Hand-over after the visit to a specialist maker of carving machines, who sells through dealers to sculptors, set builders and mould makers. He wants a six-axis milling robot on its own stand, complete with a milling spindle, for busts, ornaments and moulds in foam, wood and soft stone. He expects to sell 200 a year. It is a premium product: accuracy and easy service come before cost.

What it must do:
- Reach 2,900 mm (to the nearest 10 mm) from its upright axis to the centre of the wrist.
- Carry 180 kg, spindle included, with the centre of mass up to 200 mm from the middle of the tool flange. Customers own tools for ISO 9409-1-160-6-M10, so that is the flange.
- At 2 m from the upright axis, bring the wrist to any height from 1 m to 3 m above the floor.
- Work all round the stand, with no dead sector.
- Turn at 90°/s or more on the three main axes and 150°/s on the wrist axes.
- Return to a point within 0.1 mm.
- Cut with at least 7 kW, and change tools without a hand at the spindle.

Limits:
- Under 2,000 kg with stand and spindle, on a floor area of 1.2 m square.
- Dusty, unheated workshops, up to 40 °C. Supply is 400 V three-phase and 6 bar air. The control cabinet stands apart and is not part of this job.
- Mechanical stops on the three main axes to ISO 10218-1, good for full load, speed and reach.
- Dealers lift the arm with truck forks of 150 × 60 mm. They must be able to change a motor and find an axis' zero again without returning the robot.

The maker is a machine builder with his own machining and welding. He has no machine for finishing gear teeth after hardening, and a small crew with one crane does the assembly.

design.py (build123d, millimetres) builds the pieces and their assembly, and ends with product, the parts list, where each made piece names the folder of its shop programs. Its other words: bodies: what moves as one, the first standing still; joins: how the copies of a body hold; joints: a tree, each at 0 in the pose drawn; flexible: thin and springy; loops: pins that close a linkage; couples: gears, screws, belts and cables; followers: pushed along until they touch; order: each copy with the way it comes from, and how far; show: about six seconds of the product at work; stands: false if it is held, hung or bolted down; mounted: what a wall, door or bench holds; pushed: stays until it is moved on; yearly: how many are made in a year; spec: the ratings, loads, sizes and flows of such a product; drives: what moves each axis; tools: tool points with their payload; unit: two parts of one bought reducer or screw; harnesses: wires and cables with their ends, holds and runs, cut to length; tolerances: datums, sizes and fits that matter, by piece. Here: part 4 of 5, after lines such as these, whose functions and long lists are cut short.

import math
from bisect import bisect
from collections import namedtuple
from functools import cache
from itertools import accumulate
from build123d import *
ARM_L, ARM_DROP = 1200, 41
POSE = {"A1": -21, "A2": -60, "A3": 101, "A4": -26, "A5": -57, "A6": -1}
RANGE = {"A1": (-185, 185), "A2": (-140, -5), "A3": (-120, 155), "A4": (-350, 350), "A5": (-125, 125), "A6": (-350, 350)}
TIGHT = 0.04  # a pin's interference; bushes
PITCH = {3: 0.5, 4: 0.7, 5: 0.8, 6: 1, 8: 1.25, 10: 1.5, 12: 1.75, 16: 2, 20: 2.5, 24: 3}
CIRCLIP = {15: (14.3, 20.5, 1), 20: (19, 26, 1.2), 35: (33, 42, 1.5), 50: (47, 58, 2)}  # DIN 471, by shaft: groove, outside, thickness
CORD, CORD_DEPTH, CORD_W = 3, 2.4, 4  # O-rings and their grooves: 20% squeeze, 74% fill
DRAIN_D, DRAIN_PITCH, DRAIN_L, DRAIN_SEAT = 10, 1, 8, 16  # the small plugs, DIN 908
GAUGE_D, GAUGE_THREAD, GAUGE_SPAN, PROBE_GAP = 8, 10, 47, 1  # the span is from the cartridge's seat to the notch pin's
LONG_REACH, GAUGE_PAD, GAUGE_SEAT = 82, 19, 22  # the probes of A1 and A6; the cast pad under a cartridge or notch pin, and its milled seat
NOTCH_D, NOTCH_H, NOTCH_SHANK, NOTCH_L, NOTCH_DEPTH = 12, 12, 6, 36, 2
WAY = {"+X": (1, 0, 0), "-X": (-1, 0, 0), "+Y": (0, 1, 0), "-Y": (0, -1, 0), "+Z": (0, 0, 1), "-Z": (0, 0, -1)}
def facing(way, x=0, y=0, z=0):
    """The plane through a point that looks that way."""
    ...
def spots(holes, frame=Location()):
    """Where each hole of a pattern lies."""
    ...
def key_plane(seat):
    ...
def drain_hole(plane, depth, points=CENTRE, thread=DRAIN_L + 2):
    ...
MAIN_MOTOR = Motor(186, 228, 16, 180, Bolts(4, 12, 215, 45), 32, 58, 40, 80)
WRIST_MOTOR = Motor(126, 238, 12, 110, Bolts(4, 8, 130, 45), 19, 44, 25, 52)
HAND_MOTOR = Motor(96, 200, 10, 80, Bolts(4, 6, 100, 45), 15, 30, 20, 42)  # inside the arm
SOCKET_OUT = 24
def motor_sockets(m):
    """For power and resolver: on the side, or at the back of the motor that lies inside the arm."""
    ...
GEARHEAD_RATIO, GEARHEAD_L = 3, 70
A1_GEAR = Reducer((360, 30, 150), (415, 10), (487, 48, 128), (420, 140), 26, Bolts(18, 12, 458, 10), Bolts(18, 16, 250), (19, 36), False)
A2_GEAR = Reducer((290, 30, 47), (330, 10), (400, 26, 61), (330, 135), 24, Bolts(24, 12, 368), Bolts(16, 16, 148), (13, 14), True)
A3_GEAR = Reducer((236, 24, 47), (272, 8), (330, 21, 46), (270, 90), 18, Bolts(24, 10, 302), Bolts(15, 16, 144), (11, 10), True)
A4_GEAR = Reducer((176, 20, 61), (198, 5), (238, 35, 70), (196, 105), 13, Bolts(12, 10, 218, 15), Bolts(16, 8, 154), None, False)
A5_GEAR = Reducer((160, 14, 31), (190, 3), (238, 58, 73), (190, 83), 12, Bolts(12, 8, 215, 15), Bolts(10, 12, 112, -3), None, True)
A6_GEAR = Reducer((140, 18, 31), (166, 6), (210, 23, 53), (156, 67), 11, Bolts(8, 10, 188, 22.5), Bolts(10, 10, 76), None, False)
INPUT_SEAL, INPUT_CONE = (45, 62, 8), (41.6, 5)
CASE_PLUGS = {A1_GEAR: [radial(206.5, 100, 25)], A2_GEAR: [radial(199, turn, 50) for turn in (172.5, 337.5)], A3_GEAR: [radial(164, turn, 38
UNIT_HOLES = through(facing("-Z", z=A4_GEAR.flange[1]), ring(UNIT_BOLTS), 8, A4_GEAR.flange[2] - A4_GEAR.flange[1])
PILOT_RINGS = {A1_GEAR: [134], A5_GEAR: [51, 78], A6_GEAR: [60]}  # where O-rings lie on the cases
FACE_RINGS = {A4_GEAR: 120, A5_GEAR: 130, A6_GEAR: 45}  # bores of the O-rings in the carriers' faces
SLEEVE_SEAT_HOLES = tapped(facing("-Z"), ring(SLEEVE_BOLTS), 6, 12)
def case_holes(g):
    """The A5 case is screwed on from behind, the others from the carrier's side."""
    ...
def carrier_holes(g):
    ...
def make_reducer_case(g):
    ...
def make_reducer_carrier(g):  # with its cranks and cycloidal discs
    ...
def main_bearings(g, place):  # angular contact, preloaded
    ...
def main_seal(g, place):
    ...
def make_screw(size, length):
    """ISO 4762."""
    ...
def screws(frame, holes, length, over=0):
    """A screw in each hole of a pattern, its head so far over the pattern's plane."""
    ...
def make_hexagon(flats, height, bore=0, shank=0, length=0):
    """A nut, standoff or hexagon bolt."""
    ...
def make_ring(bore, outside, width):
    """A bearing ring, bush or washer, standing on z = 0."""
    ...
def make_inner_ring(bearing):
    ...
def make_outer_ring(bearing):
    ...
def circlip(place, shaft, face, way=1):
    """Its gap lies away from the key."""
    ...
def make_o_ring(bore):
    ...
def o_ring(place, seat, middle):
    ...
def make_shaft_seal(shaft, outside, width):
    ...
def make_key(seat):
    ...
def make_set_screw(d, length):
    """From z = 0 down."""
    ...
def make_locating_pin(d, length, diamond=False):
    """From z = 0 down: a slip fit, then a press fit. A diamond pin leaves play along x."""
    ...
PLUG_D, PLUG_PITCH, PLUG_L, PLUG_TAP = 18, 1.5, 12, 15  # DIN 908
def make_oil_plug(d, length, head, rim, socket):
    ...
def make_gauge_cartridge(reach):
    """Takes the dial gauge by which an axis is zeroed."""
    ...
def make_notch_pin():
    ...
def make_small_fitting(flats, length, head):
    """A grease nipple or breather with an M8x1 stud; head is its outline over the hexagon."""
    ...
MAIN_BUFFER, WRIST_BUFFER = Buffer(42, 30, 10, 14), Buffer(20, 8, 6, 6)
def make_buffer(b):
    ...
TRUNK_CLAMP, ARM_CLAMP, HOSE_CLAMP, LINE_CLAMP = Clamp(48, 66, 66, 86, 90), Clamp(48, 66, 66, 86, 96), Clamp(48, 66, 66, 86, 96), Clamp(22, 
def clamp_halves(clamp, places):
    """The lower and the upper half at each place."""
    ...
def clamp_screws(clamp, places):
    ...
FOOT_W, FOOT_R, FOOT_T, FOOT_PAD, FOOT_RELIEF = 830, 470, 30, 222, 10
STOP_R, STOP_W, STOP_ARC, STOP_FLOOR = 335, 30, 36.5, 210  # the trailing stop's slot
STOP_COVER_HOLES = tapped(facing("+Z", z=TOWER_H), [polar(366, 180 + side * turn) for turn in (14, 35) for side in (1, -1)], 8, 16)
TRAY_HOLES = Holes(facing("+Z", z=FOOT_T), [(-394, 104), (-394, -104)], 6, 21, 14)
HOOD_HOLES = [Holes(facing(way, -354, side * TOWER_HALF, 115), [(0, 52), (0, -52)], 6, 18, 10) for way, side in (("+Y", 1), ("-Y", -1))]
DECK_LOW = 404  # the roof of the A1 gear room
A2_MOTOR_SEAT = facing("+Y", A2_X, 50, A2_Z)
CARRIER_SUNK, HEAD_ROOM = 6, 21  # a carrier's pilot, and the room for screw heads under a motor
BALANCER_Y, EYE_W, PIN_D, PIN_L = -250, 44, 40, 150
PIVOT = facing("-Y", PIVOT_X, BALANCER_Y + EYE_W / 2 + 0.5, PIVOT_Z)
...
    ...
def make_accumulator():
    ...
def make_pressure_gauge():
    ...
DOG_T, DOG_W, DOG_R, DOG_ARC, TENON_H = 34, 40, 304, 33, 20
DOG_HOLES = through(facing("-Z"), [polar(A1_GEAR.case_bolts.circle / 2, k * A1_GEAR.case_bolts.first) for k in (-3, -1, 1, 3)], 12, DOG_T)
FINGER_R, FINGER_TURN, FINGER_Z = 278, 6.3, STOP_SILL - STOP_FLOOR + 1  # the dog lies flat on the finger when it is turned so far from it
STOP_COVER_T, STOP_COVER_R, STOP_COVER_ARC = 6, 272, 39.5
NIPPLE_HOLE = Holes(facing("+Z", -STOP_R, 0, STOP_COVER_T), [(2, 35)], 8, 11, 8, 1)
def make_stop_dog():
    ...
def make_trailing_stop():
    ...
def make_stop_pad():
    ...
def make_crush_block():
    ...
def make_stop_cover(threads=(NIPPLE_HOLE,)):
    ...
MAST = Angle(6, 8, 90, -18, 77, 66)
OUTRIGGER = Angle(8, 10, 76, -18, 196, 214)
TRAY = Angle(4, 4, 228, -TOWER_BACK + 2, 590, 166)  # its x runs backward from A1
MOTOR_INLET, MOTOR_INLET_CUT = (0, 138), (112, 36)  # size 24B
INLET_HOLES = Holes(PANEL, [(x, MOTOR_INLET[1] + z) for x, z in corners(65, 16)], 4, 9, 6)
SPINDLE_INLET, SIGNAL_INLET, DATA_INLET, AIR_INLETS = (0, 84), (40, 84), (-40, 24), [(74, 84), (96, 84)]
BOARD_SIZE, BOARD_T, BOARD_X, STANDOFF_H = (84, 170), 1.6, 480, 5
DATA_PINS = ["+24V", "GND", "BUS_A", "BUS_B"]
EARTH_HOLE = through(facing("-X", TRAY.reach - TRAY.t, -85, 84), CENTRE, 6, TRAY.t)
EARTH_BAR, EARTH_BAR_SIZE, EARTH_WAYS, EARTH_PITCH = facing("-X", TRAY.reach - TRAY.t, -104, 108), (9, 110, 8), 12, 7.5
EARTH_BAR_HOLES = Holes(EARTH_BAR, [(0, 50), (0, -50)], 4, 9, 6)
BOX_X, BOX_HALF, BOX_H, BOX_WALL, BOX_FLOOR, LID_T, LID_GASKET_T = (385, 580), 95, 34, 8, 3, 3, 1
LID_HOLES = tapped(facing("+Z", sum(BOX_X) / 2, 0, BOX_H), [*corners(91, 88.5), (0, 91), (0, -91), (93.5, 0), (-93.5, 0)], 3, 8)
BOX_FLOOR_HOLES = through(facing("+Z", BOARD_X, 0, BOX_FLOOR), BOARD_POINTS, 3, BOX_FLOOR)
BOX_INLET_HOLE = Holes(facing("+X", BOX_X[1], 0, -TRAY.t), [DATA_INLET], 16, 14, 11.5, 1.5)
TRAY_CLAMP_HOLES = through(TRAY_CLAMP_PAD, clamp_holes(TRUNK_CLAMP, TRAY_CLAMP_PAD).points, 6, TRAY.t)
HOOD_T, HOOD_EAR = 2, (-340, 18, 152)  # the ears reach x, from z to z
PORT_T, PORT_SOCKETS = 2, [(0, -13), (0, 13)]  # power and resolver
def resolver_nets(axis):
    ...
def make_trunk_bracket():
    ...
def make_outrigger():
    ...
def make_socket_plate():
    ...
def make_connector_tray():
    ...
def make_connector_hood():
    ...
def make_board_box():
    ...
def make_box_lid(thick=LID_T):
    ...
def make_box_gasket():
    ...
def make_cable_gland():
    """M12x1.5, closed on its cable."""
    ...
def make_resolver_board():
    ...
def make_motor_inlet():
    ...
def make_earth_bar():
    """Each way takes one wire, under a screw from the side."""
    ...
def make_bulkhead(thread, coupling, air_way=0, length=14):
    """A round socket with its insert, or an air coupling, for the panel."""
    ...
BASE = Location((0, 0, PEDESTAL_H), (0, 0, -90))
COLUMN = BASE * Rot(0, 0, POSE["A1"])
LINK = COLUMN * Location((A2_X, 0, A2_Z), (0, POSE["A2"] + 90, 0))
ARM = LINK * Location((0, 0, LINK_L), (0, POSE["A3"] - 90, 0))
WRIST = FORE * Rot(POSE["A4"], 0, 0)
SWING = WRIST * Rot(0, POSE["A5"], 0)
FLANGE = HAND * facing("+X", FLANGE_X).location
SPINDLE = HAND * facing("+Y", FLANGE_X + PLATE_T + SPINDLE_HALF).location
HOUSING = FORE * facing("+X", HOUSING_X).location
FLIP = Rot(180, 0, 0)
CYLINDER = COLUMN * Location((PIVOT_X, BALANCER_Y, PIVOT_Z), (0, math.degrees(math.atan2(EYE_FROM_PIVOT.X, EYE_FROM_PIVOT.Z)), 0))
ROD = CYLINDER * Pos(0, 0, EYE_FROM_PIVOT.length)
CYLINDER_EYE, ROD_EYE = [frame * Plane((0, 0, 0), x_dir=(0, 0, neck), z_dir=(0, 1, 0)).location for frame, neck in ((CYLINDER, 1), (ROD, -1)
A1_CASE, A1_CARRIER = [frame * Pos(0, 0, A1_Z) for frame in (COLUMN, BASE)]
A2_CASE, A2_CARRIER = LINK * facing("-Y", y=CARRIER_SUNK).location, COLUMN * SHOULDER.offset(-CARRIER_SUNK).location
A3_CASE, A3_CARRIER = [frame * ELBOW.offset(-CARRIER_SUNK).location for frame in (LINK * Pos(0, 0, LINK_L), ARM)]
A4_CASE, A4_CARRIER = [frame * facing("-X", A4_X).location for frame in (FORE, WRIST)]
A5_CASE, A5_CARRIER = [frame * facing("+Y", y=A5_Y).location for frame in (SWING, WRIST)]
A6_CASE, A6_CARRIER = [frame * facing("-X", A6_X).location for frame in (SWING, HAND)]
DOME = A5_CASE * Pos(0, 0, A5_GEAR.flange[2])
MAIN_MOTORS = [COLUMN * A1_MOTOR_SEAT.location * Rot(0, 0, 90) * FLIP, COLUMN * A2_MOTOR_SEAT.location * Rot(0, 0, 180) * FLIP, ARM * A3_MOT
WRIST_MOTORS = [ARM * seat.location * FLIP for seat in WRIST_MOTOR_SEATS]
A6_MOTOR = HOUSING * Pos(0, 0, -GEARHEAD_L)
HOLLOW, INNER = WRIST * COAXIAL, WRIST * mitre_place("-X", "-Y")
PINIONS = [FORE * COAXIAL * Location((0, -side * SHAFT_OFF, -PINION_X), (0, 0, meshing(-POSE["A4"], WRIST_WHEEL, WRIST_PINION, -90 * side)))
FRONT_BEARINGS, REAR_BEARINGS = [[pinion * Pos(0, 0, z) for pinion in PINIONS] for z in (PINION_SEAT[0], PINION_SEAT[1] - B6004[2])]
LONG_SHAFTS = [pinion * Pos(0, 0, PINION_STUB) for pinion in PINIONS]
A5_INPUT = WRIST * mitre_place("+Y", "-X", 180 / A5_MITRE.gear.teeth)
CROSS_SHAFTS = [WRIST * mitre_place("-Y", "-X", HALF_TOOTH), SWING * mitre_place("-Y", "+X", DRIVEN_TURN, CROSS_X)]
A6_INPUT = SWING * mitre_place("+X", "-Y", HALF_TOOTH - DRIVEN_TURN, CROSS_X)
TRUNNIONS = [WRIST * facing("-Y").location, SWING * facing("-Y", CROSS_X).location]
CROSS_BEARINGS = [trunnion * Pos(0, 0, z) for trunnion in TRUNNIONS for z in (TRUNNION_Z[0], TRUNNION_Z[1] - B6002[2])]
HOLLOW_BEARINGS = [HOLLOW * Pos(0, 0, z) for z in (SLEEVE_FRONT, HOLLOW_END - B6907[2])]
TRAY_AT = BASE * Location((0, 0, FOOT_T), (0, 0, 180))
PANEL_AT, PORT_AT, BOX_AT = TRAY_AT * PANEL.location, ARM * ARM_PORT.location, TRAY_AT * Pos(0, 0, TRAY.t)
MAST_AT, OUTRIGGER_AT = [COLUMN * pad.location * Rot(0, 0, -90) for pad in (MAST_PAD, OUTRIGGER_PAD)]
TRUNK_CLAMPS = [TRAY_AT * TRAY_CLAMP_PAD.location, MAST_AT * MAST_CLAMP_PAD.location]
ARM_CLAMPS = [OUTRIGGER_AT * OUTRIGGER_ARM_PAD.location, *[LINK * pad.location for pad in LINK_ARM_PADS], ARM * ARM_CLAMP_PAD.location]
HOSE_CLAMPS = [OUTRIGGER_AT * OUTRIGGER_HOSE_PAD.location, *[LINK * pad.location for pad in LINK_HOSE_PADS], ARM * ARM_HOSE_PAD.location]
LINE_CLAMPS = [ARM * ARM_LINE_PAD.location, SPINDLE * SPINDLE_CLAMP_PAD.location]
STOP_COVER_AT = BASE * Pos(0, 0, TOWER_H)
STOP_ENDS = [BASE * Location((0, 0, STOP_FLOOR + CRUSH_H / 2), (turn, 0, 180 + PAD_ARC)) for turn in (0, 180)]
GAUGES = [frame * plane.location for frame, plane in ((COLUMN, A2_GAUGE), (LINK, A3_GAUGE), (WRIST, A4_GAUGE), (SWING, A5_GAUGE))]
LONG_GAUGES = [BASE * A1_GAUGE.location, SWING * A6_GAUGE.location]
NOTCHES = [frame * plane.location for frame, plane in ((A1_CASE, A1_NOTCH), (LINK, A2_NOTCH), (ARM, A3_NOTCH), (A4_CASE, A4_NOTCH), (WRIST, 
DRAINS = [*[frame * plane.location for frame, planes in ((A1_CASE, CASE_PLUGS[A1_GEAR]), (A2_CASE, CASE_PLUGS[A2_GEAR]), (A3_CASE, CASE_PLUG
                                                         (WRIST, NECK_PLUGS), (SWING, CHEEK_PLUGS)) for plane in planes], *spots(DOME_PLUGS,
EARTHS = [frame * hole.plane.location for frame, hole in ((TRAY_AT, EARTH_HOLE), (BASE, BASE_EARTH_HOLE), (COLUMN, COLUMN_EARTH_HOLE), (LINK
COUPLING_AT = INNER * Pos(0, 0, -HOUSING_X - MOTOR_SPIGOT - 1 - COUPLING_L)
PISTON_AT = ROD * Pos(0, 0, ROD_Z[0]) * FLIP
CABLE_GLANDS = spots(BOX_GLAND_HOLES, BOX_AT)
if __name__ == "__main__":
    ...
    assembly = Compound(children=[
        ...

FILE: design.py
        A1_CARRIER * Pos(0, 0, -6) * make_tube_liner(),  # Tube liner-1
        o_ring(A1_CARRIER * Pos(0, 0, -6), *TUBE_RING),  # O-ring 145-1
        COLUMN * Pos(0, 0, DECK_LOW + TUBE_SEAL[2]) * FLIP * make_shaft_seal(*TUBE_SEAL),  # Tube seal-1
        A1_CASE * Pos(0, 0, A1_GEAR.flange[1] - DOG_T) * make_stop_dog(),  # Stop dog-1
        *screws(A1_CASE * Pos(0, 0, A1_GEAR.flange[1] - DOG_T), DOG_HOLES, 130),  # Stop dog screw
        BASE * Location((-STOP_R, 0, STOP_FLOOR + FINGER_Z), (0, 0, 180)) * make_trailing_stop(),  # Trailing stop-1
        *[place * make_crush_block() for place in STOP_ENDS],  # Crush block
        *[place * facing("+Y", STOP_R).location * make_stop_pad() for place in STOP_ENDS],  # Stop pad
        STOP_COVER_AT * make_stop_cover(),  # Stop cover-1
        spots(NIPPLE_HOLE, STOP_COVER_AT)[0] * make_small_fitting(9, 5.5, [(2.3, 3), (2.3, 6), (3.3, 8), (2, 11)]),  # Grease nipple-1
        *screws(BASE, STOP_COVER_HOLES, 20, STOP_COVER_T),  # Stop cover screw

        A2_CASE * make_reducer_case(A2_GEAR),  # A2 reducer case-1
        A2_CARRIER * make_reducer_carrier(A2_GEAR),  # A2 reducer carrier-1
        A2_CARRIER * make_main_input(A2_GEAR, CARRIER_SUNK - A2_MOTOR_SEAT.origin.Y),  # A2 reducer input-1
        *main_bearings(A2_GEAR, A2_CASE),  # A2 main bearing
        main_seal(A2_GEAR, A2_CASE),  # A2 main seal-1
        *screws(A2_CASE, case_holes(A2_GEAR), 55),  # A2 case screw
        *screws(COLUMN, A2_CARRIER_HOLES, 45),  # A2 carrier screw

        A3_CASE * make_reducer_case(A3_GEAR),  # A3 reducer case-1
        A3_CARRIER * make_reducer_carrier(A3_GEAR),  # A3 reducer carrier-1
        A3_CARRIER * make_main_input(A3_GEAR, ELBOW_Y + CARRIER_SUNK - A3_MOTOR_SEAT.origin.Y),  # A3 reducer input-1
        *main_bearings(A3_GEAR, A3_CASE),  # A3 main bearing
        main_seal(A3_GEAR, A3_CASE),  # A3 main seal-1
        *screws(A3_CASE, case_holes(A3_GEAR), 45),  # A3 case screw
        *screws(ARM, A3_CARRIER_HOLES, 55, PRESSURE_RING_T),  # A3 carrier screw
        ARM * A3_CARRIER_HOLES.plane.location * make_pressure_ring(),  # Pressure ring-1
        *[place * Pos(0, 0, 1) * make_shaft_seal(*INPUT_SEAL) for place in (A2_CARRIER, A3_CARRIER)],  # Input seal
        *[frame * plane.location * make_buffer(MAIN_BUFFER) for frame, planes in ((LINK, A2_BUFFERS), (ARM, A3_BUFFERS)) for plane in planes],  # Stop buffer
        *[WRIST * plane.location * make_buffer(WRIST_BUFFER) for plane in A5_BUFFERS],  # Wrist buffer

        A4_CASE * make_reducer_case(A4_GEAR),  # A4 reducer case-1
        A4_CARRIER * make_reducer_carrier(A4_GEAR),  # A4 reducer carrier-1
        A4_CARRIER * make_a4_input(),  # A4 reducer input-1
        *main_bearings(A4_GEAR, A4_CASE),  # A4 main bearing
        main_seal(A4_GEAR, A4_CASE),  # A4 main seal-1
        *screws(A4_CASE, case_holes(A4_GEAR), 180),  # A4 case screw
        *screws(A4_CASE, UNIT_HOLES, 50),  # Wrist unit screw
        spots(HOUSING_PIN_HOLE, HOUSING)[0] * Pos(0, 0, 10) * make_locating_pin(8, 20, True),  # Wrist pin-1
        *screws(WRIST, A4_CARRIER_HOLES, 35),  # A4 carrier screw
        A4_CARRIER * Pos(0, 0, CORD_DEPTH / 2) * make_o_ring(FACE_RINGS[A4_GEAR]),  # O-ring 120-1
        HOLLOW * Pos(0, 0, -A4_WHEEL_X) * FLIP * make_a4_wheel(),  # A4 wheel-1
        PINIONS[0] * make_a4_pinion(),  # A4 pinion-1
        PINIONS[1] * make_a5_pinion(),  # A5 pinion-1
        *[place * make_inner_ring(B6005) for place in FRONT_BEARINGS],  # Bearing 6005 inner
        *[place * make_outer_ring(B6005) for place in FRONT_BEARINGS],  # Bearing 6005 outer
        *[place * make_inner_ring(B6004) for place in REAR_BEARINGS],  # Bearing 6004 inner
        *[place * make_outer_ring(B6004) for place in REAR_BEARINGS],  # Bearing 6004 outer
        *[circlip(place, B6004[0], PINION_SEAT[1]) for place in PINIONS],  # Circlip 20
        *[place * Pos(0, 0, PINION_X - HOUSING_X - PINION_SEAL_Z + PINION_SEAL[2]) * FLIP * make_shaft_seal(*PINION_SEAL) for place in PINIONS],  # Pinion seal
        *[place * key_plane(PINION_KEY).location * make_key(PINION_KEY) for place in PINIONS],  # Key 6
        *[place * make_long_shaft() for place in LONG_SHAFTS],  # Long shaft
        *[place * end * make_shaft_sleeve() for place in LONG_SHAFTS for end in (Location(), Pos(0, 0, LONG_SHAFT_L) * FLIP)],  # Shaft sleeve
        *[place * SHAFT_SET_HOLE.plane.offset(-0.5).location * make_set_screw(5, 6) for place in LONG_SHAFTS],  # Sleeve set screw

        A5_CASE * make_reducer_case(A5_GEAR),  # A5 reducer case-1
        A5_CARRIER * make_reducer_carrier(A5_GEAR),  # A5 reducer carrier-1
        A5_INPUT * Pos(0, 0, A5_Y) * make_a5_input(),  # A5 reducer input-1
        *main_bearings(A5_GEAR, A5_CASE),  # A5 main bearing
        main_seal(A5_GEAR, A5_CASE),  # A5 main seal-1
        *[place * make_ring(*DOME_WASHER) for place in spots(DOME_HOLES, DOME)],  # A5 case washer
        *screws(DOME, DOME_HOLES, 45, DOME_WASHER[2]),  # A5 case screw
        *screws(A5_CARRIER, carrier_holes(A5_GEAR), 80),  # A5 carrier screw
        A5_CARRIER * Pos(0, 0, CORD_DEPTH / 2) * make_o_ring(FACE_RINGS[A5_GEAR]),  # O-ring 130-1
        *[o_ring(A5_CASE, A5_GEAR.pilot[0], z) for z in PILOT_RINGS[A5_GEAR]],  # O-ring 185
        HOLLOW * make_a5_hollow_shaft(),  # A5 hollow shaft-1
        HOLLOW * Pos(0, 0, HOLLOW_SHOULDERS[1] + A5_WHEEL.hub[1]) * FLIP * make_a5_wheel(),  # A5 wheel-1
        *[HOLLOW * key_plane(seat).location * make_key(seat) for seat in HOLLOW_KEYS],  # Key 8
        *[place * make_inner_ring(B6907) for place in HOLLOW_BEARINGS],  # Bearing 6907 inner
        *[place * make_outer_ring(B6907) for place in HOLLOW_BEARINGS],  # Bearing 6907 outer
        *[place * Pos(0, 0, -SHIM_T) * make_ring(35.2, 45, SHIM_T) for place in HOLLOW_BEARINGS],  # Shim 35
        HOLLOW * make_bearing_sleeve(),  # Bearing sleeve-1
        *screws(A4_CARRIER, SLEEVE_SEAT_HOLES, 16, SLEEVE_FLANGE_T),  # Sleeve screw
        *[place * make_mitre_gear(A5_MITRE) for place in (HOLLOW, A5_INPUT)],  # A5 mitre gear
        *[circlip(place, A5_MITRE.bore, A5_MITRE.hub[1], -1) for place in (HOLLOW, A5_INPUT)],  # Circlip 35

        A6_CASE * make_reducer_case(A6_GEAR),  # A6 reducer case-1
        A6_CARRIER * make_reducer_carrier(A6_GEAR),  # A6 reducer carrier-1
        A6_INPUT * Pos(0, 0, A6_X - CROSS_X) * FLIP * make_a6_input(),  # A6 reducer input-1
        *main_bearings(A6_GEAR, A6_CASE),  # A6 main bearing
        main_seal(A6_GEAR, A6_CASE),  # A6 main seal-1
        *screws(A6_CASE, case_holes(A6_GEAR), 45),  # A6 case screw
        *screws(FLANGE, FLANGE_SCREW_HOLES, 25),  # A6 carrier screw
        o_ring(A6_CASE, A6_GEAR.pilot[0], *PILOT_RINGS[A6_GEAR]),  # O-ring 151-1
        A6_CARRIER * Pos(0, 0, CORD_DEPTH / 2) * make_o_ring(FACE_RINGS[A6_GEAR]),  # O-ring 45-1
        INNER * make_a6_shaft(),  # A6 shaft-1
        COUPLING_AT * make_a6_coupling(),  # A6 coupling-1
        *[place * Pos(0, 0, -0.5) * make_set_screw(5, 6) for place in spots(COUPLING_HOLES, COUPLING_AT)],  # Coupling set screw
        HOLLOW * Pos(0, 0, A5_MITRE.hub[1]) * make_ring(NEEDLE[0] + 0.04, *NEEDLE[1:]),  # Needle bearing-1
        *[place * make_trunnion() for place in TRUNNIONS],  # Trunnion
        *[screw for place in TRUNNIONS for screw in screws(place, TRUNNION_HOLES, 40)],  # Trunnion screw
        TRUNNIONS[0] * Pos(0, 0, -SUPPORT_Y) * make_inner_ring(B6816),  # Bearing 6816 inner-1
        TRUNNIONS[0] * Pos(0, 0, -SUPPORT_Y) * make_outer_ring(B6816),  # Bearing 6816 outer-1
        TRUNNIONS[0] * Pos(0, 0, -SUPPORT_Y - SWING_SEAL[2] - 1) * make_shaft_seal(*SWING_SEAL),  # Swing seal-1
        *[place * make_cross_shaft() for place in CROSS_SHAFTS],  # Cross shaft
        *[place * make_inner_ring(B6002) for place in CROSS_BEARINGS],  # Bearing 6002 inner
        *[place * make_outer_ring(B6002) for place in CROSS_BEARINGS],  # Bearing 6002 outer
        *[place * Pos(0, 0, z) * make_ring(15.2, 22, SHIM_T)
          for place, z in (*[(p, z) for p in CROSS_SHAFTS for z in (A6_MITRE.hub[2], TRUNNION_Z[1])], (INNER, A6_MITRE.hub[2]))],  # Shim 15
        *[place * key_plane(seat).location * make_key(seat) for place, seats in ((INNER, A6_SHAFT_KEYS), *[(p, CROSS_KEYS) for p in CROSS_SHAFTS]) for seat in seats],  # Key 5
        *[place * make_mitre_gear(A6_MITRE) for place in (INNER, *CROSS_SHAFTS, A6_INPUT)],  # A6 mitre gear
        CROSS_SHAFTS[0] * Pos(0, 0, CROSS_END) * FLIP * make_a6_driving_wheel(),  # A6 driving wheel-1
        CROSS_SHAFTS[1] * Pos(0, 0, CROSS_END) * FLIP * make_a6_driven_wheel(),  # A6 driven wheel-1
        *[circlip(place, THIN_SHAFT, A6_MITRE.hub[1], -1) for place in (INNER, *CROSS_SHAFTS, A6_INPUT)],  # Mitre circlip
        *[circlip(place, THIN_SHAFT, face) for place, face in zip((INNER, *CROSS_SHAFTS), (A6_MITRE.hub[2] + SHIM_T, CROSS_END, CROSS_END))],  # Circlip 15

        CYLINDER_EYE * Pos(0, 0, -EYE_W / 2) * make_cylinder_eye(),  # Cylinder eye-1
        *[eye * Pos(0, 0, -BUSH[2] / 2) * make_ring(PIN_D, BUSH[1] + 2 * TIGHT, BUSH[2]) for eye in (CYLINDER_EYE, ROD_EYE)],  # Pivot bush
        CYLINDER * make_cylinder_cap(),  # Cylinder cap-1
        CYLINDER * BREATHER.location * make_small_fitting(12, 8, [(5, 3), (5, 7), (10, 9), (10, 20, 2), (6, 22), (5, 34)]),  # Breather-1
        CYLINDER * make_cylinder_barrel(),  # Cylinder barrel-1
        CYLINDER * make_manifold(),  # Manifold-1
        CYLINDER * make_gland(),  # Gland-1
        *screws(CYLINDER, GLAND_HOLES, 30),  # Gland screw
        CYLINDER * Pos(0, 0, ROD_GROOVES[2][2]) * FLIP * make_shaft_seal(*ROD_SEAL),  # Rod seal-1
        CYLINDER * Pos(0, 0, WIPER_Z) * make_shaft_seal(*WIPER),  # Wiper-1
        *[CYLINDER * Pos(0, 0, z) * make_guide_ring(ROD_GUIDE) for z in ROD_GUIDE_Z],  # Rod guide ring
        o_ring(CYLINDER, *GLAND_RING),  # O-ring 60-1
        CYLINDER * Pos(0, 0, GLAND_GROOVE[2] - BACK_UP[2]) * make_ring(*BACK_UP),  # Back-up ring-1
        *[place * make_accumulator() for place in spots(FLASK_PORTS, CYLINDER)],  # Accumulator
        CYLINDER * GAUGE_PORT.location * make_pressure_gauge(),  # Pressure gauge-1
        CYLINDER * OIL_WAYS[0].location * make_port_fitting(14),  # Rupture disc-1
        CYLINDER * OIL_WAYS[1].location * make_port_fitting(26),  # Filling valve-1
        ROD * make_piston_rod(),  # Piston rod-1
        PISTON_AT * make_piston(),  # Piston-1
        PISTON_AT * Pos(0, 0, PISTON_SEAL_Z + 0.5) * make_piston_seal(),  # Piston seal-1
        PISTON_AT * Pos(0, 0, PISTON_GUIDE_Z) * make_guide_ring(PISTON_GUIDE),  # Piston guide ring-1
        ROD * Pos(0, 0, ROD_Z[0] + ROD_STUD_L / 2) * make_set_screw(20, PISTON_STUD_L),  # Piston stud-1
        ROD * Pos(0, 0, ROD_Z[1] + ROD_STUD_L / 2) * make_set_screw(20, ROD_STUD_L),  # Rod stud-1
        ROD_EYE * Pos(0, 0, -ROD_EYE_W / 2) * make_rod_eye(),  # Rod eye-1
        *[place * make_balancer_pin() for place in (COLUMN * PIVOT.offset(EYE_W + 1).location * Rot(0, 0, 90), LINK * EAR.location * Rot(0, 0, 180))],  # Balancer pin

        COLUMN * PIVOT_PAD.location * make_screw(10, 70),  # Pivot lock screw-1
        LINK * EAR_LOCK.location * make_screw(10, 50),  # Ear lock screw-1

        *[frame * plane.location * make_oil_plug(PLUG_D, PLUG_L, 23, 4, 8) for frame, planes in ((COLUMN, COLUMN_PLUGS), (SWING, [SWING_PLUG])) for plane in planes],  # Oil plug
        *[place * make_oil_plug(DRAIN_D, DRAIN_L, 14, 3, 5) for place in DRAINS],  # Drain plug
        *[place * make_gauge_cartridge(GAUGE_SPAN - NOTCH_H - PROBE_GAP) for place in GAUGES],  # Gauge cartridge
        *[place * make_gauge_cartridge(LONG_REACH) for place in LONG_GAUGES],  # Long gauge cartridge
        *[place * make_notch_pin() for place in NOTCHES],  # Notch pin

        FLANGE * make_spindle_plate(),  # Spindle plate-1
        FLANGE * Pos(*TOOL_PIN[0], 12) * make_locating_pin(10, 24, True),  # Flange pin-1
        *screws(FLANGE, PLATE_FLANGE_HOLES, 30),  # Plate screw
        spots(PLATE_DOWEL_HOLES, FLANGE)[0] * Pos(0, 0, 10) * make_locating_pin(8, 20),  # Spindle pin-1
        spots(PLATE_DOWEL_HOLES, FLANGE)[1] * Pos(0, 0, 10) * make_locating_pin(8, 20, True),  # Spindle diamond pin-1
        *screws(FLANGE, PLATE_SPINDLE_HOLES, 40),  # Spindle screw
        SPINDLE * make_spindle_body(),  # Spindle body-1
        SPINDLE * make_spindle_fan(),  # Spindle fan-1
        SPINDLE * make_spindle_terminal_box(),  # Spindle terminal box-1
        SPINDLE * make_spindle_shaft(),  # Spindle shaft-1
        SPINDLE * make_tool_holder(),  # Tool holder-1
        SPINDLE * make_cutter(),  # Cutter-1

        TRAY_AT * make_connector_tray(),  # Connector tray-1
        *screws(BASE, TRAY_HOLES, 16, TRAY.t),  # Tray screw
        *[place * make_screw(6, 12) for place in EARTHS],  # Earth screw
        *[place * Pos(0, 0, -TRAY.t) * FLIP * make_hexagon(10, 5.2, 6) for holes in (EARTH_HOLE, TRAY_CLAMP_HOLES) for place in spots(holes, TRAY_AT)],  # Tray nut
        BASE * Pos(0, 0, FOOT_T) * make_connector_hood(),  # Connector hood-1
        *[screw for holes in HOOD_HOLES for screw in screws(BASE, holes, 10, HOOD_T)],  # Hood screw
        PANEL_AT * Pos(*MOTOR_INLET) * make_motor_inlet(),  # Motor inlet-1
        *screws(TRAY_AT, INLET_HOLES, 10, 5),  # Inlet screw
        TRAY_AT * EARTH_BAR.location * make_earth_bar(),  # Earth bar-1
        *screws(TRAY_AT, EARTH_BAR_HOLES, 12, EARTH_BAR_SIZE[2]),  # Earth bar screw
        PANEL_AT * Pos(*SPINDLE_INLET) * make_bulkhead(20, 23),  # Round inlet-1
        PANEL_AT * Pos(*SPINDLE_INLET, -TRAY.t - 4) * make_hexagon(24, 4, 20),  # Round inlet nut-1
        PANEL_AT * Pos(*SIGNAL_INLET) * make_bulkhead(16, 17),  # Signal inlet-1
        PANEL_AT * Pos(*SIGNAL_INLET, -TRAY.t - 4) * make_hexagon(19, 4, 16),  # Signal inlet nut-1
        spots(BOX_INLET_HOLE, BOX_AT)[0] * make_bulkhead(16, 12, length=BOX_WALL),  # Data inlet-1
        *[PANEL_AT * Pos(*p) * make_bulkhead(14, 16, 6) for p in AIR_INLETS],  # Air inlet
        *[PANEL_AT * Pos(*p, -TRAY.t - 4) * make_hexagon(17, 4, 14) for p in AIR_INLETS],  # Air inlet nut
        BOX_AT * make_board_box(),  # Board box-1
        *[place * make_cable_gland() for place in CABLE_GLANDS],  # Cable gland
        *[place * make_ring(3.2, 6, STANDOFF_H) for place in spots(BOX_FLOOR_HOLES, BOX_AT)],  # Board spacer
        BASE * Pos(-BOARD_X, 0, FOOT_T + TRAY.t + BOX_FLOOR + STANDOFF_H) * make_resolver_board(),  # Resolver board-1
        *screws(BOX_AT, BOX_FLOOR_HOLES, 14, STANDOFF_H + BOARD_T),  # Board screw
        BOX_AT * Pos(0, 0, BOX_H) * make_box_gasket(),  # Box gasket-1
        BOX_AT * Pos(0, 0, BOX_H + LID_GASKET_T) * make_box_lid(),  # Box lid-1
        *screws(BOX_AT, LID_HOLES, 10, LID_GASKET_T + LID_T),  # Lid screw
        PORT_AT * make_socket_plate(),  # Socket plate-1
        *screws(ARM, PORT_HOLES, 10, PORT_T),  # Socket plate screw
        *[PORT_AT * Pos(*p, PORT_T) * make_bulkhead(16, 17) for p in PORT_SOCKETS],  # A6 inlet
        *[PORT_AT * Pos(*p, -4) * make_hexagon(19, 4, 16) for p in PORT_SOCKETS],  # A6 inlet nut
        MAST_AT * make_trunk_bracket(),  # Trunk bracket-1
        *screws(COLUMN, MAST_HOLES, 16, MAST.t),  # Trunk bracket screw
        OUTRIGGER_AT * make_outrigger(),  # Outrigger-1
        *screws(COLUMN, OUTRIGGER_HOLES, 20, OUTRIGGER.t),  # Outrigger screw
        *clamp_halves(TRUNK_CLAMP, TRUNK_CLAMPS),  # Trunk clamp
        *clamp_screws(TRUNK_CLAMP, TRUNK_CLAMPS),  # Trunk clamp screw
        *clamp_halves(ARM_CLAMP, ARM_CLAMPS),  # Conduit clamp
        *clamp_screws(ARM_CLAMP, ARM_CLAMPS),  # Conduit clamp screw
        *clamp_halves(HOSE_CLAMP, HOSE_CLAMPS),  # Hose clamp
        *clamp_screws(HOSE_CLAMP, HOSE_CLAMPS),  # Hose clamp screw
        *clamp_halves(LINE_CLAMP, LINE_CLAMPS),  # Line clamp
        *clamp_screws(LINE_CLAMP, LINE_CLAMPS),  # Line clamp screw
    ])


# ---------------------------------------------------------------- the product
def at(frame, *point):
    return [round(v, 3) for v in (frame * Pos(*point)).position]


def way(frame, name):
    return [round(v, 6) for v in (frame * Pos(*WAY[name])).position - frame.position]


def copies(name, *numbers):
    return [f"{name}-{k}" for k in numbers]


def every(name, count):
    return copies(name, *range(1, count + 1))


def one(*names):
    return [f"{name}-1" for name in names]


ORANGE, BLACK, GREY = "#e05a14 paint", "#1d1e20 paint", "#2c2e36 paint"
GEAR_STEEL = "case-hardening steel 16MnCr5"
MADE = [("mild steel S235", GREY, ["Pedestal sole", "Pedestal wall", "Pedestal gusset", "Pedestal top"]),
        ("mild steel S235", BLACK, ["Stop cover", "Trunk bracket", "Outrigger", "Connector tray", "Connector hood", "Socket plate"]),
        ("ductile iron", BLACK, ["Base"]), ("ductile iron", ORANGE, ["Column", "Link arm", "Wrist body"]),
        ("aluminium A356", ORANGE, ["Arm", "Swing body"]), ("aluminium 6061-T6", ORANGE, ["Wrist housing", "A5 cover", "Side cover"]),
        ("aluminium 6061-T6", "aluminium", ["Spindle plate", "Board box"]), ("aluminium 5052-H32", "aluminium", ["Box lid"]),
        (GEAR_STEEL, "steel", ["A1 wheel", "A1 pinion", "A4 wheel", "A5 wheel", "A4 pinion", "A5 pinion"]),
        ("alloy steel 42CrMo4", "steel", ["A5 hollow shaft", "Cross shaft"]), ("alloy steel 42CrMo4", "blackened steel", ["Tool flange", "Balancer pin", "Trailing stop"]),
        ("steel C45", "steel", ["A6 shaft", "A6 coupling", "Bearing sleeve", "Trunnion", "Cable tube", "Pressure ring"]), ("alloy steel 42CrMo4", ORANGE, ["Stop dog"]),
        ("steel C45", "blackened steel", ["Rod eye", "Notch pin"]), ("ductile iron", "steel", ["Piston"]), ("ductile iron", "blackened steel", ["Gland"]), ("hardened shaft steel", "chrome", ["Piston rod"]),
        ("structural steel S355", BLACK, ["Cylinder eye", "Cylinder cap", "Cylinder barrel", "Manifold"]), ("structural steel S355", "steel", ["Long shaft", "Shaft sleeve"]),
        ("card", "card", ["Side gasket"]),  # oil-proof gasket paper
        ("rubber NBR", "black rubber", ["Stop pad", "Box gasket"]), ("acetal (POM)", "black plastic", ["Tube liner"]), ("FR4", "green", ["Resolver board"])]
# Cap screws are of class 12.9. All threads but the earths' are set with thread locker, which also seals those that reach an oil room.
SCREWS = {"M3x10": ["Lid"], "M3x14": ["Board"], "M4x10": ["Inlet", "Socket plate"], "M4x12": ["Earth bar"], "M6x10": ["Hood"], "M6x12": ["Earth", "Keeper"], "M6x16": ["Side cover", "Tray", "A1 wheel", "Sleeve"],
          "M6x40": ["Trunnion", "Line clamp"], "M6x70": ["Trunk clamp", "Conduit clamp", "Hose clamp"], "M6x90": ["A6 motor"], "M8x16": ["Trunk bracket"],
          "M8x20": ["Stop cover"], "M8x25": ["Wrist motor"], "M8x35": ["A4 carrier"], "M8x40": ["Spindle"], "M8x45": ["A5 case"], "M8x50": ["Wrist unit"], "M10x20": ["Outrigger"],
          "M10x25": ["A6 carrier"], "M10x30": ["Gland", "Plate"], "M10x45": ["A3 case", "A6 case"], "M10x50": ["Ear lock"], "M10x70": ["Pivot lock"], "M10x180": ["A4 case"],
          "M12x35": ["Main motor"], "M12x55": ["A2 case"], "M12x80": ["A5 carrier"], "M12x100": ["A1 case"], "M12x130": ["Stop dog"],
          "M16x45": ["A2 carrier"], "M16x50": ["A1 carrier"], "M16x55": ["A3 carrier"]}
# axis: reducer, its ratio, its kilograms; rated and peak N m and degrees a second at the joint
AXES = {"A1": (A1_GEAR, 55, 135, 4900, 12000, 105), "A2": (A2_GEAR, 267, 88, 5300, 14000, 101), "A3": (A3_GEAR, 252, 41, 4900, 11000, 107),
        "A4": (A4_GEAR, 59, 22, 1700, 3600, 179), "A5": (A5_GEAR, 61, 15, 1700, 3600, 172), "A6": (A6_GEAR, 61, 11, 700, 1800, 219)}


def bought(name, material, finish, grams=None, threads=()):
    return {"bought": name, "material": material, "finish": finish, **({"grams": round(grams)} if grams else {}), **({"threads": list(threads)} if threads else {})}


def female(*patterns):
    return [{"male": False, "d": h.d, "pitch": h.pitch or PITCH[h.d], "from": at(p, 0, 0, 0), "to": at(p, 0, 0, -h.thread)} for h in patterns for p in spots(h)]


def male(d, pitch, length, start=0):
    return [{"male": True, "d": d, "pitch": pitch, "from": [0, 0, start], "to": [0, 0, start - length]}]


def motor_pieces(name, rating, brake, kg):
    shares = {"housing": ("aluminium", BLACK, 0.27), "stator": ("steel", "copper", 0.33), "rotor": ("steel", "steel", 0.22), "bearing": ("steel", "steel", 0.015),
              "brake": ("steel", "zinc steel", 0.14), "resolver": ("steel", "steel", 0.01)}
    return {f"{name} {part}": bought(f"AC servo motor {rating}, with 24 V spring brake of {brake} N m and resolver", material, finish, 1000 * kg * share) for part, (material, finish, share) in shares.items()}


def reducer_pieces(axis):
    g, ratio, kg, rated, *_ = AXES[axis]
    name = f"cycloidal reducer {ratio}:1, {rated} N m, flange {g.flange[0]}" + ", closed carrier with a seat for the input seal" * (g in (A2_GEAR, A3_GEAR))
    return {f"{axis} reducer case": bought(name, "steel", ORANGE, 400 * kg, female(*[drain_hole(plane, 0) for plane in CASE_PLUGS.get(g, ())])),
            f"{axis} reducer carrier": bought(name, "steel", "steel", 470 * kg, [] if g is A5_GEAR else female(carrier_holes(g), *[SLEEVE_SEAT_HOLES] * (g is A4_GEAR))),
            f"{axis} reducer input": bought(name, "steel", "steel", None, female(A1_INPUT_HOLES) if g is A1_GEAR else []),
            f"{axis} main bearing": bought(name, "steel", "steel", 45 * kg), f"{axis} main seal": bought(name, "rubber FKM", "black rubber", 2 * kg)}


def motor(name, k):
    """A motor's fixed parts."""
    return [f"{name} {part}-{k}" for part in ("housing", "stator", "brake", "resolver")] + copies(f"{name} bearing", 2 * k - 1, 2 * k)


def motor_screws(name, k):
    return copies(f"{name} screw", *range(4 * k - 3, 4 * k + 1))


def case(axis):
    return [*one(f"{axis} reducer case", f"{axis} main seal"), *every(f"{axis} main bearing", 2)]


def reducer(axis):
    return case(axis) + one(f"{axis} reducer carrier", f"{axis} reducer input")


def case_screws(axis):
    return every(f"{axis} case screw", AXES[axis][0].case_bolts.count - len(DOG_HOLES.points) * (axis == "A1"))


def carrier_screws(axis):
    return every(f"{axis} carrier screw", AXES[axis][0].carrier_bolts.count)


def with_case(axis):
    return case(axis) + case_screws(axis)


def with_carrier(axis):
    return one(f"{axis} reducer carrier") + carrier_screws(axis)


def with_motor(name, k):
    return motor(name, k) + motor_screws(name, k)


def clamp(name, *numbers):
    return [copy for k in numbers for part in ("clamp", "clamp screw") for copy in copies(f"{name} {part}", 2 * k - 1, 2 * k)]


def bearing(number, k=1):
    return [f"Bearing {number} inner-{k}", f"Bearing {number} outer-{k}"]


def hinge(name, on, moves, frame, axis="+Z"):
    limits = {"range": [end - POSE[name] for end in RANGE[name]]} if name in RANGE else {}
    return {"name": name, "type": "hinge", "on": on, "moves": moves, "at": at(frame, 0, 0, 0), "axis": way(frame, axis), **limits}


def put(names, frame, side, travel):
    return {"put": [names] if isinstance(names, str) else names, "from": way(frame, side), "travel": travel}


def put_by(names, frame, *moves):
    """Moves (side, travel), from the piece's place outward."""
    return {"put": names, "path": [[travel * v for v in way(frame, side)] for side, travel in moves]}


def put_each(name, places, *numbers, travel=20):
    """Plugs, pins and the like, each along its own axis."""
    return [put(f"{name}-{k}", places[k - 1], "+Z", travel) for k in numbers]


def halves(name, points, frame, first, travel, start=1):
    """Fasteners that come in sideways, each half from its own side of x = 0."""
    return [put_by([f"{name}-{k}" for k, (x, _) in enumerate(points, start) if (x > 1) == (side == "+X")], frame, first, (side, travel)) for side in ("+X", "-X")]


def group(name, first, *steps):
    return {"group": name, "steps": [{"put": [first] if isinstance(first, str) else first}, *steps]}


def put_motor(name, k, place):
    return [put(motor(name, k) + [f"{name} rotor-{k}"], place, "-Z", 300), put(motor_screws(name, k), place, "-Z", 260)]


def open_clamps(name, places, *numbers):
    return [put(clamp(name, k)[0], places[k - 1], "+Z", 40) for k in numbers]


def close_clamps(name, places, *numbers, aside=()):
    return [put_by(names, places[k - 1], ("+Z", 78), *aside) for k in numbers for names in (clamp(name, k)[1:2], clamp(name, k)[2:])]


def cross_drive(k):
    """A trunnion with its bearings, cross shaft and mitre gear; the first also carries the swing body."""
    place, inner, outer = CROSS_SHAFTS[k - 1], 2 * k - 1, 2 * k
    return [group(f"cross drive {k}", f"Trunnion-{k}", put(bearing(6002, inner), place, "-Z", 20), put(bearing(6002, outer), place, "+Z", 20), put(f"Cross shaft-{k}", place, "+Z", 100),
                  put(f"Shim 15-{inner}", place, "-Z", 30), put(f"Shim 15-{outer}", place, "+Z", 30), put(copies("Key 5", inner + 2, outer + 2), place, "+X", 20),
                  put(f"A6 mitre gear-{k + 1}", place, "-Z", 30), put(f"Mitre circlip-{k + 1}", place, "-Z", 15), *[put(bearing(6816), place, "-Z", 80)] * (k == 1)),
            put(f"@cross drive {k}", place, "+Z", 130), put(copies("Trunnion screw", *range(4 * k - 3, 4 * k + 1)), place, "+Z", 80)]


# ---------------------------------------------------------------- wiring
def terminal(on, by, frame, point, out, **words):
    return {"on": on, "by": by, "at": at(frame, *point), "out": way(frame, out), **words}


def inlet(copy, by, point, depth, **words):
    return terminal("Connector tray-1", by, PANEL_AT, (*point, -depth), "-Z", drawn=copy, **words)


def held(name, size, places):
    return {f"{name.lower()} {k}": {"by": clamp(name, k)[1], "after": clamp(name, k)[-1], "at": at(place, 0, 0, size.height / 2), "along": way(place, "+X")}
            for k, place in enumerate(places, 1)}


def earth(k, frame, out):
    return {"on": f"Earth screw-{k}", "by": "ring M6", "at": at(EARTHS[k - 1], 0, 0, 0), "out": way(frame, out), "row": way(EARTHS[k - 1], "+Z")}


def breakout(frame, point, along):
    return {"at": at(frame, *point), "along": way(frame, along)}


def led(frame, *points):
    return [at(frame, *point) for point in points]


def cores(nets, colours, amps, pins=range(1, 9), first=None):
    """Each core has the same pin at both ends; where the cable starts as a stripped jacket, its cores count from first."""
    return [[net, str(first + k if first else pin), str(pin), colour, load] for k, (net, pin, colour, load) in enumerate(zip(nets, pins, colours, amps))]


# axis: its motor's housing, size and place, its plugs, mm2 and amps
FEEDS = {**{k + 1: (f"Main motor housing-{k + 1}", MAIN_MOTOR, place, "M23", 4, 18) for k, place in enumerate(MAIN_MOTORS)},
         **{k + 4: (f"Wrist motor housing-{k + 1}", WRIST_MOTOR, place, "M17", 2.5, 11) for k, place in enumerate(WRIST_MOTORS)},
         6: ("A6 motor housing-1", HAND_MOTOR, A6_MOTOR, "M17", 1, 6)}
BRAKE_MM2, BRAKE_AMPS = 1, 1.2
SOCKETS = (("power", 1), ("resolver", -1))
POWER_COLOURS = ["brown", "black", "grey", "green-yellow", "red", "blue"]
POWER_PINS = [1, 2, 6, 3, 4, 5]  # U, V, W, earth and the brake's pair on a 5 + PE servo plug, whose contact 3 leads and is bonded to the shell
M12_PINS = [1, 3, 2, 4]  # 24 V, 0 V and the data pair on an A-coded socket, IEC 61076-2-101
SIGNAL_COLOURS = ["white", "brown", "green", "yellow", "grey", "pink", "blue", "red"]
SPINDLE_SIGNALS = ["TOOL_24V", "TOOL_0V", "FAN_24V", "SHAFT_STOPPED", "TOOL_HELD", "TOOL_FREE", "PTC_A", "PTC_B"]
BONDS = [("tray earth", BASE, "-Y"), ("base earth", BASE, "-Y"), ("column earth", COLUMN, "+Y"), ("link earth", LINK, "+Z"), ("arm earth", ARM, "+Y")]


def motor_ends(k):
    on, m, place, plug, *_ = FEEDS[k]
    return {f"A{k} {name}": terminal(on, plug, place * socket.location, (0, 0, SOCKET_OUT), "+Z", keyed=f"{name} insert, numbered sleeve")
            for (name, _), socket in zip(SOCKETS, motor_sockets(m))}


def power_cores(k):
    """Net, mm2, colour and amps of three phases, the earth and the brake's pair."""
    mm2, amps = FEEDS[k][-2:]
    return list(zip([f"U{k}", f"V{k}", f"W{k}", "PE", f"BRAKE{k}_24V", f"BRAKE{k}_0V"], [mm2] * 4 + [BRAKE_MM2] * 2, POWER_COLOURS, [amps] * 3 + [0] + [BRAKE_AMPS] * 2))


def motor_tails(k):
    """Each motor has one module of the inlet: its phases take the three large contacts, its brake two small ones. Its earth goes to the bar."""
    contacts = [*[f"phases.{3 * k - n}" for n in (2, 1, 0)], f"earth bar.{len(BONDS) + k}", *[f"brakes.{4 * k - n}" for n in (3, 2)]]
    return [[net, contact, f"jackets.{core}", f"{mm2} mm2 flex {colour}", amps]
            for core, (contact, (net, mm2, colour, amps)) in enumerate(zip(contacts, power_cores(k)), 6 * k - 5)]


def motor_cables(k, drive, first, board):
    nets, sizes, colours, amps = zip(*power_cores(k))
    return [{"kind": f"6x{sizes[0]} screened torsion cable", "from": drive, "to": f"A{k} power",
             "cores": cores(nets, [colour if mm2 == sizes[0] else f"{colour} {mm2} mm2" for colour, mm2 in zip(colours, sizes)], amps, POWER_PINS, first)},
            {"kind": "8x0.14 screened torsion cable", "from": board, "to": f"A{k} resolver", "cores": cores(resolver_nets(k), SIGNAL_COLOURS, [0.05] * 8)}]


# The cabinet, with drives, inverter, brake outputs, pendant and stop circuit, stands apart and plugs in at the base. Its stop buttons cut drives and brake supply.
# Rails:   400 V three-phase from each axis' drive: 18 A to A1, A2 and A3, 11 A to A4 and A5, 6 A to A6, by the motor inlet's 18 large contacts and one screened cable a motor
#          The drives of A1 to A6 trip at 10, 17, 16, 7, 7 and 4 A, as root mean squares over two minutes, which the bundled cores bear
#          24 V, 1.2 A from each brake output, by two small contacts and two thin cores of that cable; without it the springs brake
#          380 V, 17 A from the inverter to the spindle, by the M23 inlet
#          24 V, 1 A for the spindle's fan and three sensors on one return, with their signals and its thermistor, by the M17 inlet
#          24 V, 0.5 A and the data pair to the resolver board, by the M12 inlet; the board makes 5 V and 3.3 V
# Signals: each motor's resolver and thermistor, by a screened cable to the board's J1 to J6
# Earth:   10 mm2 from the motor inlet's frame, which mates first, to the earth bar; from there a core to each motor, and a wire each to bared spots
#          on the tray, the base, the column, the link arm and the arm. The spindle's core has the leading contact of its own inlet
# Air:     6 bar, one hose for the drawbar and one for the sealing air
# Cables:  torsion cables with wrapped screens, for 360 degrees a metre. They lie loose in the trunk, whose 0.65 m on the axis of A1 alone would see 285
# The set is made up on the tray, and is drawn in through A1 as the tray is pushed into the base.
HARNESSES = [
    {"name": "Data", "after": "Board screw-6",
     "ends": {"inlet": terminal("Board box-1", "M12 4", spots(BOX_INLET_HOLE, BOX_AT)[0], (0, 0, -BOX_WALL), "-Z", drawn="Data inlet-1"), "board": {"board": "Resolver board-1", "ref": "J7"}},
     "runs": [{"via": ["inlet", 125, *led(BASE, (-550, -10, 52)), "board"], "cover": "twisted"}],
     "wires": [[net, f"inlet.{pin}", f"board.{k}", f"AWG22 {colour}", 0.5] for k, (net, pin, colour) in enumerate(zip(DATA_PINS, M12_PINS, ("red", "black", "white", "blue")), 1)]},
    {"name": "A6 leads", "after": "A6 motor screw-4",
     "ends": {**motor_ends(6), **{name: terminal("Socket plate-1", "M17", PORT_AT, (*PORT_SOCKETS[k], PORT_T - 14), "-Z", drawn=f"A6 inlet-{k + 1}", keyed=f"{name} insert")
                                  for k, (name, _) in enumerate(SOCKETS)}},
     "runs": [[name, 143, *led(ARM, (348, 20, 14 * side - ARM_DROP)), f"A6 {name}"] for name, side in SOCKETS],
     "cables": motor_cables(6, "power", None, "resolver")},
    {"name": "Cable set", "after": "@tray",
     "ends": {"phases": inlet("Motor inlet-1", "heavy-duty", MOTOR_INLET, 12, amps=40, mm2=6),
              "brakes": inlet("Motor inlet-1", "heavy-duty", (30, MOTOR_INLET[1]), 12, amps=10, mm2=2.5),
              "frame earth": terminal("Motor inlet-1", "ferrule", PANEL_AT, (-50, MOTOR_INLET[1], -12), "-Z", mm2=10),
              "earth bar": terminal("Earth bar-1", "ferrule", TRAY_AT * EARTH_BAR.location, (0, 0, EARTH_BAR_SIZE[2]), "+Z", row=way(BASE, "+Z"), pitch=EARTH_PITCH, mm2=10),
              "jackets": {"by": "strip", **breakout(BASE, (-470, 0, 160), "+X")},
              **{name: earth(k, frame, out) for k, (name, frame, out) in enumerate(BONDS, 1)},
              "spindle in": inlet("Round inlet-1", "M23", SPINDLE_INLET, 14), "signals in": inlet("Signal inlet-1", "M17", SIGNAL_INLET, 14),
              **{f"air in {k}": terminal(f"Air inlet-{k}", "fitting", PANEL_AT, (*p, -14), "-Z") for k, p in enumerate(AIR_INLETS, 1)},
              **{f"J{k}": {"board": "Resolver board-1", "ref": f"J{k}", "keyed": "each behind its own gland", "fitted_in_place": True} for k in FEEDS},
              **{name: end for k in range(1, 6) for name, end in motor_ends(k).items()},
              **{f"A6 {name}": terminal(f"A6 inlet-{k + 1}", "M17", PORT_AT, (*PORT_SOCKETS[k], PORT_T + 22), "+Z", keyed=f"{name} insert") for k, (name, _) in enumerate(SOCKETS)},
              **{name: terminal("Spindle terminal box-1", by, SPINDLE * SPINDLE_PORTS.location, (0, y, PORT_H), "+Z") for name, (by, y, _) in SPINDLE_SOCKETS.items()}},
     "holds": {**held("Trunk", TRUNK_CLAMP, TRUNK_CLAMPS), **held("Conduit", ARM_CLAMP, ARM_CLAMPS), **held("Hose", HOSE_CLAMP, HOSE_CLAMPS), **held("Line", LINE_CLAMP, LINE_CLAMPS),
               **{f"gland {k}": {"by": f"Cable gland-{k}", "at": at(place, 0, 0, 14), "along": way(place, "+Z")} for k, place in enumerate(CABLE_GLANDS, 1)},
               "foot": breakout(BASE, (-275, 0, 67), "+X"), "column": breakout(COLUMN, (0, 8, 830), "+Z"), "shoulder": breakout(LINK, (20, -317, 80), "+Z"),
               "elbow": breakout(ARM, (300, 30, 140), "+Y")},
     "runs": [*[[name, length, "jackets"] for name, length in (("phases", 115), ("brakes", 120), ("earth bar", 165))], {"via": ["jackets", 230, "foot"], "cover": "ties"},
              *[[name, length, "foot"] for name, length in (("spindle in", 315), ("signals in", 320), ("air in 1", 330), ("air in 2", 335))],
              *[[f"J{k}", 60, f"gland {k}", length, "foot"] for k, length in zip(FEEDS, (125, 115, 105, 105, 115, 125))],
              *[["earth bar", length, f"{name} earth"] for name, length in (("frame", 95), ("tray", 100), ("base", 245))],
              ["column", 240, *led(COLUMN, (25, 55, 880), (75, 100, 820)), "column earth"],
              ["shoulder", 200, *led(LINK, (70, -305, 130)), "link earth"], ["elbow", 185, *led(ARM, (345, 90, 125)), "arm earth"],
              {"via": ["foot", 40, "trunk 1", 1140, *led(BASE, (-50, 0, 105), (0, 0, 240), (0, 0, 480)), "trunk 2", 40, "column"], "cover": "braid"},
              *[["column", 560, *led(COLUMN, (-20, 75, 930), (-100 - 20 * side, 220, 890), (-165 - 20 * side, 255, 790)), f"A1 {name}"] for name, side in SOCKETS],
              *[["column", 530 + 10 * side, *led(COLUMN, (10, 85, 920), (30, 200, 860), (70, 238, 720 - 20 * side)), f"A2 {name}"] for name, side in SOCKETS],
              {"via": ["column", 1280, *led(COLUMN, (-20, -80, 1000), (-80, -380, 990), (-180, -500, 720), (-150, -400, 510)), "conduit 1",
                       790, *led(COLUMN, (190, -344, 450), (310, -335, 540)), "conduit 2", 60, "shoulder", 1175, *led(LINK, (10, -315, 400), (0, -330, 900)), "conduit 3",
                       1040, *led(ARM, (5, -385, 0), (100, -450, 55), (230, -395, 110), (298, -230, 133)), "conduit 4", 123, "elbow"], "cover": "conduit 36"},
              *[["elbow", 790 - 20 * side, *led(ARM, (250, 200, 110), (170, 290, -60), (110 + 20 * side, 275, -250)), f"A3 {name}"] for name, side in SOCKETS],
              {"via": ["elbow", 730, *led(ARM, (270, 165, 70), (230, 170, -120), (130, 40, -235)), "line 1"], "cover": "braid"},
              *[["line 1", length + 15 * side, *led(ARM, (-170, 60, -235), (-330, 215, z - 70 + 20 * side)), f"A{k} {name}"]
                for k, z, length in ((4, 42, 640), (5, -124, 555)) for name, side in SOCKETS],
              *[["elbow", 450 - 25 * side, *led(ARM, (310, 190, 135), (325, 272 - 10 * side, 50)), f"A6 {name}"] for name, side in SOCKETS],
              {"via": ["column", 1400, *led(COLUMN, (-60, -40, 1020), (-260, -290, 1020), (-350, -490, 780), (-200, -460, 615)), "hose 1",
                       730, *led(COLUMN, (170, -430, 560), (300, -490, 680)), "hose 2", 705, *led(LINK, (-50, -482, 580)), "hose 3",
                       1430, *led(ARM, (30, -475, -260), (120, -495, -135), (260, -505, -135), (320, -450, -260), (350, -310, -220), (440, -190, -70)), "hose 4"], "cover": "conduit 36"},
              {"via": ["hose 4", 2265, *led(ARM, (740, -200, -115), (1000, -130, -320), (1200, -180, -410), (1250, -220, -255), (1265, -210, -45), (1310, -215, 165), (1370, -150, 330)),
                       "line 2"], "cover": "blue spiral"},
              *[["line 2", length, name] for name, length in zip(SPINDLE_SOCKETS, (135, 149, 204, 204))]],
     "wires": [["PE", "frame earth.1", f"earth bar.{EARTH_WAYS}", "10 mm2 flex green-yellow"], *[wire for k in FEEDS for wire in motor_tails(k)],
               *[["PE", f"earth bar.{pin}", f"{end}.1", "4 mm2 flex green-yellow"] for pin, (end, *_) in enumerate(BONDS, 1)]],
     "cables": [*[cable for k in FEEDS for cable in motor_cables(k, "jackets", 6 * k - 5, f"J{k}")],
                {"kind": "4x4 screened torsion cable", "from": "spindle in", "to": "spindle", "cores": cores(["U7", "V7", "W7", "PE"], POWER_COLOURS, [17, 17, 17, 0], POWER_PINS)},
                {"kind": "8x0.5 screened torsion cable", "from": "signals in", "to": "signals", "cores": cores(SPINDLE_SIGNALS, SIGNAL_COLOURS, [1] * 3 + [0.05] * 5)},
                *[{"kind": "PU hose 8x6", "d": 8, "from": f"air in {k}", "to": f"air {k}"} for k in (1, 2)]]},
]

MILLING = [(0.6, 7, 2, -4, -6, 1, -10), (0.9, 8, 22, -34, -40, -23, 36), (1.1, 10, 3, 13, 40, -11, -12), (1.1, 7, 29, -29, -29, -24, 41), (1.1, 10, 13, 13, 41, -12, -15),
           (1.1, -25, -42, 22, 26, 45, 0), (0.9, 0, 0, 0, 0, 0, 0)]

product = {
    "name": "Six-axis milling robot, 2900 mm reach, on its pedestal",
    "yearly": 200,
    "pieces": {
        **{name: {"folder": name.lower().replace(" ", "_"), "material": material, "finish": finish} for material, finish, names in MADE for name in names},
        **{f"{name} screw": {"bought": f"ISO4762 {size}", "finish": "blackened steel"} for size, names in SCREWS.items() for name in names},
        **motor_pieces("Main motor", "400 V, 25 N m at 18 A, to 4500 rpm, with shaft seal", 40, 24), **motor_pieces("Wrist motor", "400 V, 11 N m at 11 A, to 6000 rpm", 14, 11),
        **motor_pieces("A6 motor", "400 V, 6 N m at 6 A, to 6000 rpm", 8, 5),
        **{f"A6 gearhead {part}": bought(f"planetary gearbox {GEARHEAD_RATIO}:1, 45 N m, to 6000 rpm, flange 96, greased for life, with shaft seal", material, finish, grams)
           for part, material, finish, grams in (("case", "aluminium", BLACK, 1600), ("bearing", "steel", "steel", 170), ("seal", "rubber FKM", "black rubber", 6),
                                                 ("input", "steel", "steel", 130), ("output", "steel", "steel", 440))},
        **{name: piece for axis in AXES for name, piece in reducer_pieces(axis).items()},
        **{f"Bearing {number} {part}": bought(f"open ball bearing {number}", "steel", "steel") for number in (6002, 6005, 6910, 6816, 6907) for part in ("inner", "outer")},
        **{f"Bearing 6004 {part}": bought("ball bearing 6004-2RS, greased for life", "steel", "steel") for part in ("inner", "outer")},
        "Needle bearing": bought("drawn cup needle bearing HK1512", "steel", "steel", 11),
        "A5 mitre gear": bought("hardened mitre gear, module 2.5, 28 teeth", "steel", "steel"),
        "A6 mitre gear": bought("hardened mitre gear, module 2, 22 teeth", "steel", "steel"),
        **{f"A6 {name} wheel": bought(f"hardened spur gear with ground flanks, grade 5, module {gear.module}, {gear.teeth} teeth", "steel", "steel")
           for name, gear in (("driving", HAND_DRIVER), ("driven", HAND_DRIVEN))},
        **{f"Key {w}": bought(f"parallel key DIN6885 A {size}, steel C45", "steel", "steel") for w, size in ((5, f"5 x 5 x {THIN_KEY}"), (6, "6 x 6 x 32"), (8, "8 x 7 x 14"))},
        **{f"Shim {d}": bought(f"shim ring DIN 988 {d} x {outside} x 1", "steel", "steel") for d, outside in ((15, 22), (35, 45))},
        **{name: {**bought(f"shaft circlip DIN 471 {d} x {CIRCLIP[d][2]}", "spring steel", "blackened steel"), "flexible": True}
           for name, d in (("Mitre circlip", THIN_SHAFT), *[(f"Circlip {d}", d) for d in CIRCLIP])},
        **{f"{name} seal": bought("rotary shaft seal {} x {} x {}".format(*size), f"rubber {compound}", "black rubber")
           for name, size, compound in (("Tube", TUBE_SEAL, "NBR"), ("Swing", SWING_SEAL, "NBR"), ("Pinion", PINION_SEAL, "FKM"), ("Input", INPUT_SEAL, "FKM"))},
        "Rod seal": bought("hydraulic rod seal 36 x 46 x 7, polyurethane U-cup, 400 bar", "TPU", "black rubber"),
        "Piston seal": bought("hydraulic piston seal 63 x 53 x 7, polyurethane U-cup, 400 bar", "TPU", "black rubber"),
        "Wiper": bought("rod wiper 36 x 44 x 4, polyurethane", "TPU", "black rubber"), "Back-up ring": bought("back-up ring 60.2 x 65 x 1.4, 90 Shore", "rubber NBR", "black rubber"),
        **{f"{name} guide ring": {**bought(f"split guide ring {d} x 9.5 x 1.5", "acetal (POM)", "black plastic"), "flexible": True} for name, d in (("Rod", ROD_D), ("Piston", BARREL_BORE))},

        "Breather": bought("breather filter M8x1", "brass", "brass", threads=male(8, 1, 8)),
        "Grease nipple": bought("grease nipple DIN 71412 A M8x1", "steel", "zinc steel", threads=male(8, 1, 5.5)),
        **{f"O-ring {bore}": bought(f"O-ring {bore} x {CORD}, {90 if bore == 60 else 70} Shore", "rubber NBR", "black rubber") for bore in (45, 60, 120, 130, 145, 151, 185, 415)},
        "Pivot bush": bought("wrapped composite bush 40 x 44 x 40", "bronze", "bronze"),
        **{f"{name} stud": bought(f"stud bolt DIN 976 M20 x {length}, class 10.9", "steel", "blackened steel", threads=male(20, PITCH[20], length))
           for name, length in (("Rod", ROD_STUD_L), ("Piston", PISTON_STUD_L))},
        "Filling valve": bought("hydraulic filling valve M18x1.5 with seal and cap, 630 bar", "steel", "zinc steel", threads=male(PLUG_D, PLUG_PITCH, PLUG_L)),
        "Rupture disc": bought("rupture disc plug M18x1.5 with seal, 330 bar", "steel", "zinc steel", threads=male(PLUG_D, PLUG_PITCH, PLUG_L)),
        "Keeper washer": bought("large washer ISO7093 M6, 18 x 1.6", "steel", "zinc steel"),
        "A5 case washer": bought("small washer ISO7092 M8, 15 x 1.6, 300 HV", "steel", "zinc steel"),
        "Tray nut": {"bought": "ISO4032 M6"},
        "Accumulator": bought("diaphragm accumulator 0.95 l, 350 bar, with gas valve and port seal", "steel", BLACK, 4200, male(PLUG_D, PLUG_PITCH, PLUG_L)),
        "Pressure gauge": bought("pressure gauge 50, 400 bar, back entry M10x1", "stainless steel", "stainless steel", 140, male(10, 1, 10)),
        "Oil plug": bought("screw plug DIN908 M18x1.5 with seal", "steel", "zinc steel", threads=male(PLUG_D, PLUG_PITCH, PLUG_L)),
        "Drain plug": bought("magnetic screw plug DIN908 M10x1 with seal", "steel", "zinc steel", threads=male(DRAIN_D, DRAIN_PITCH, DRAIN_L)),
        **{name: bought(f"zeroing gauge cartridge M8 with sprung probe, {size}", "steel", "zinc steel", threads=male(GAUGE_D, PITCH[GAUGE_D], GAUGE_THREAD))
           for name, size in (("Gauge cartridge", "short"), ("Long gauge cartridge", "long"))},
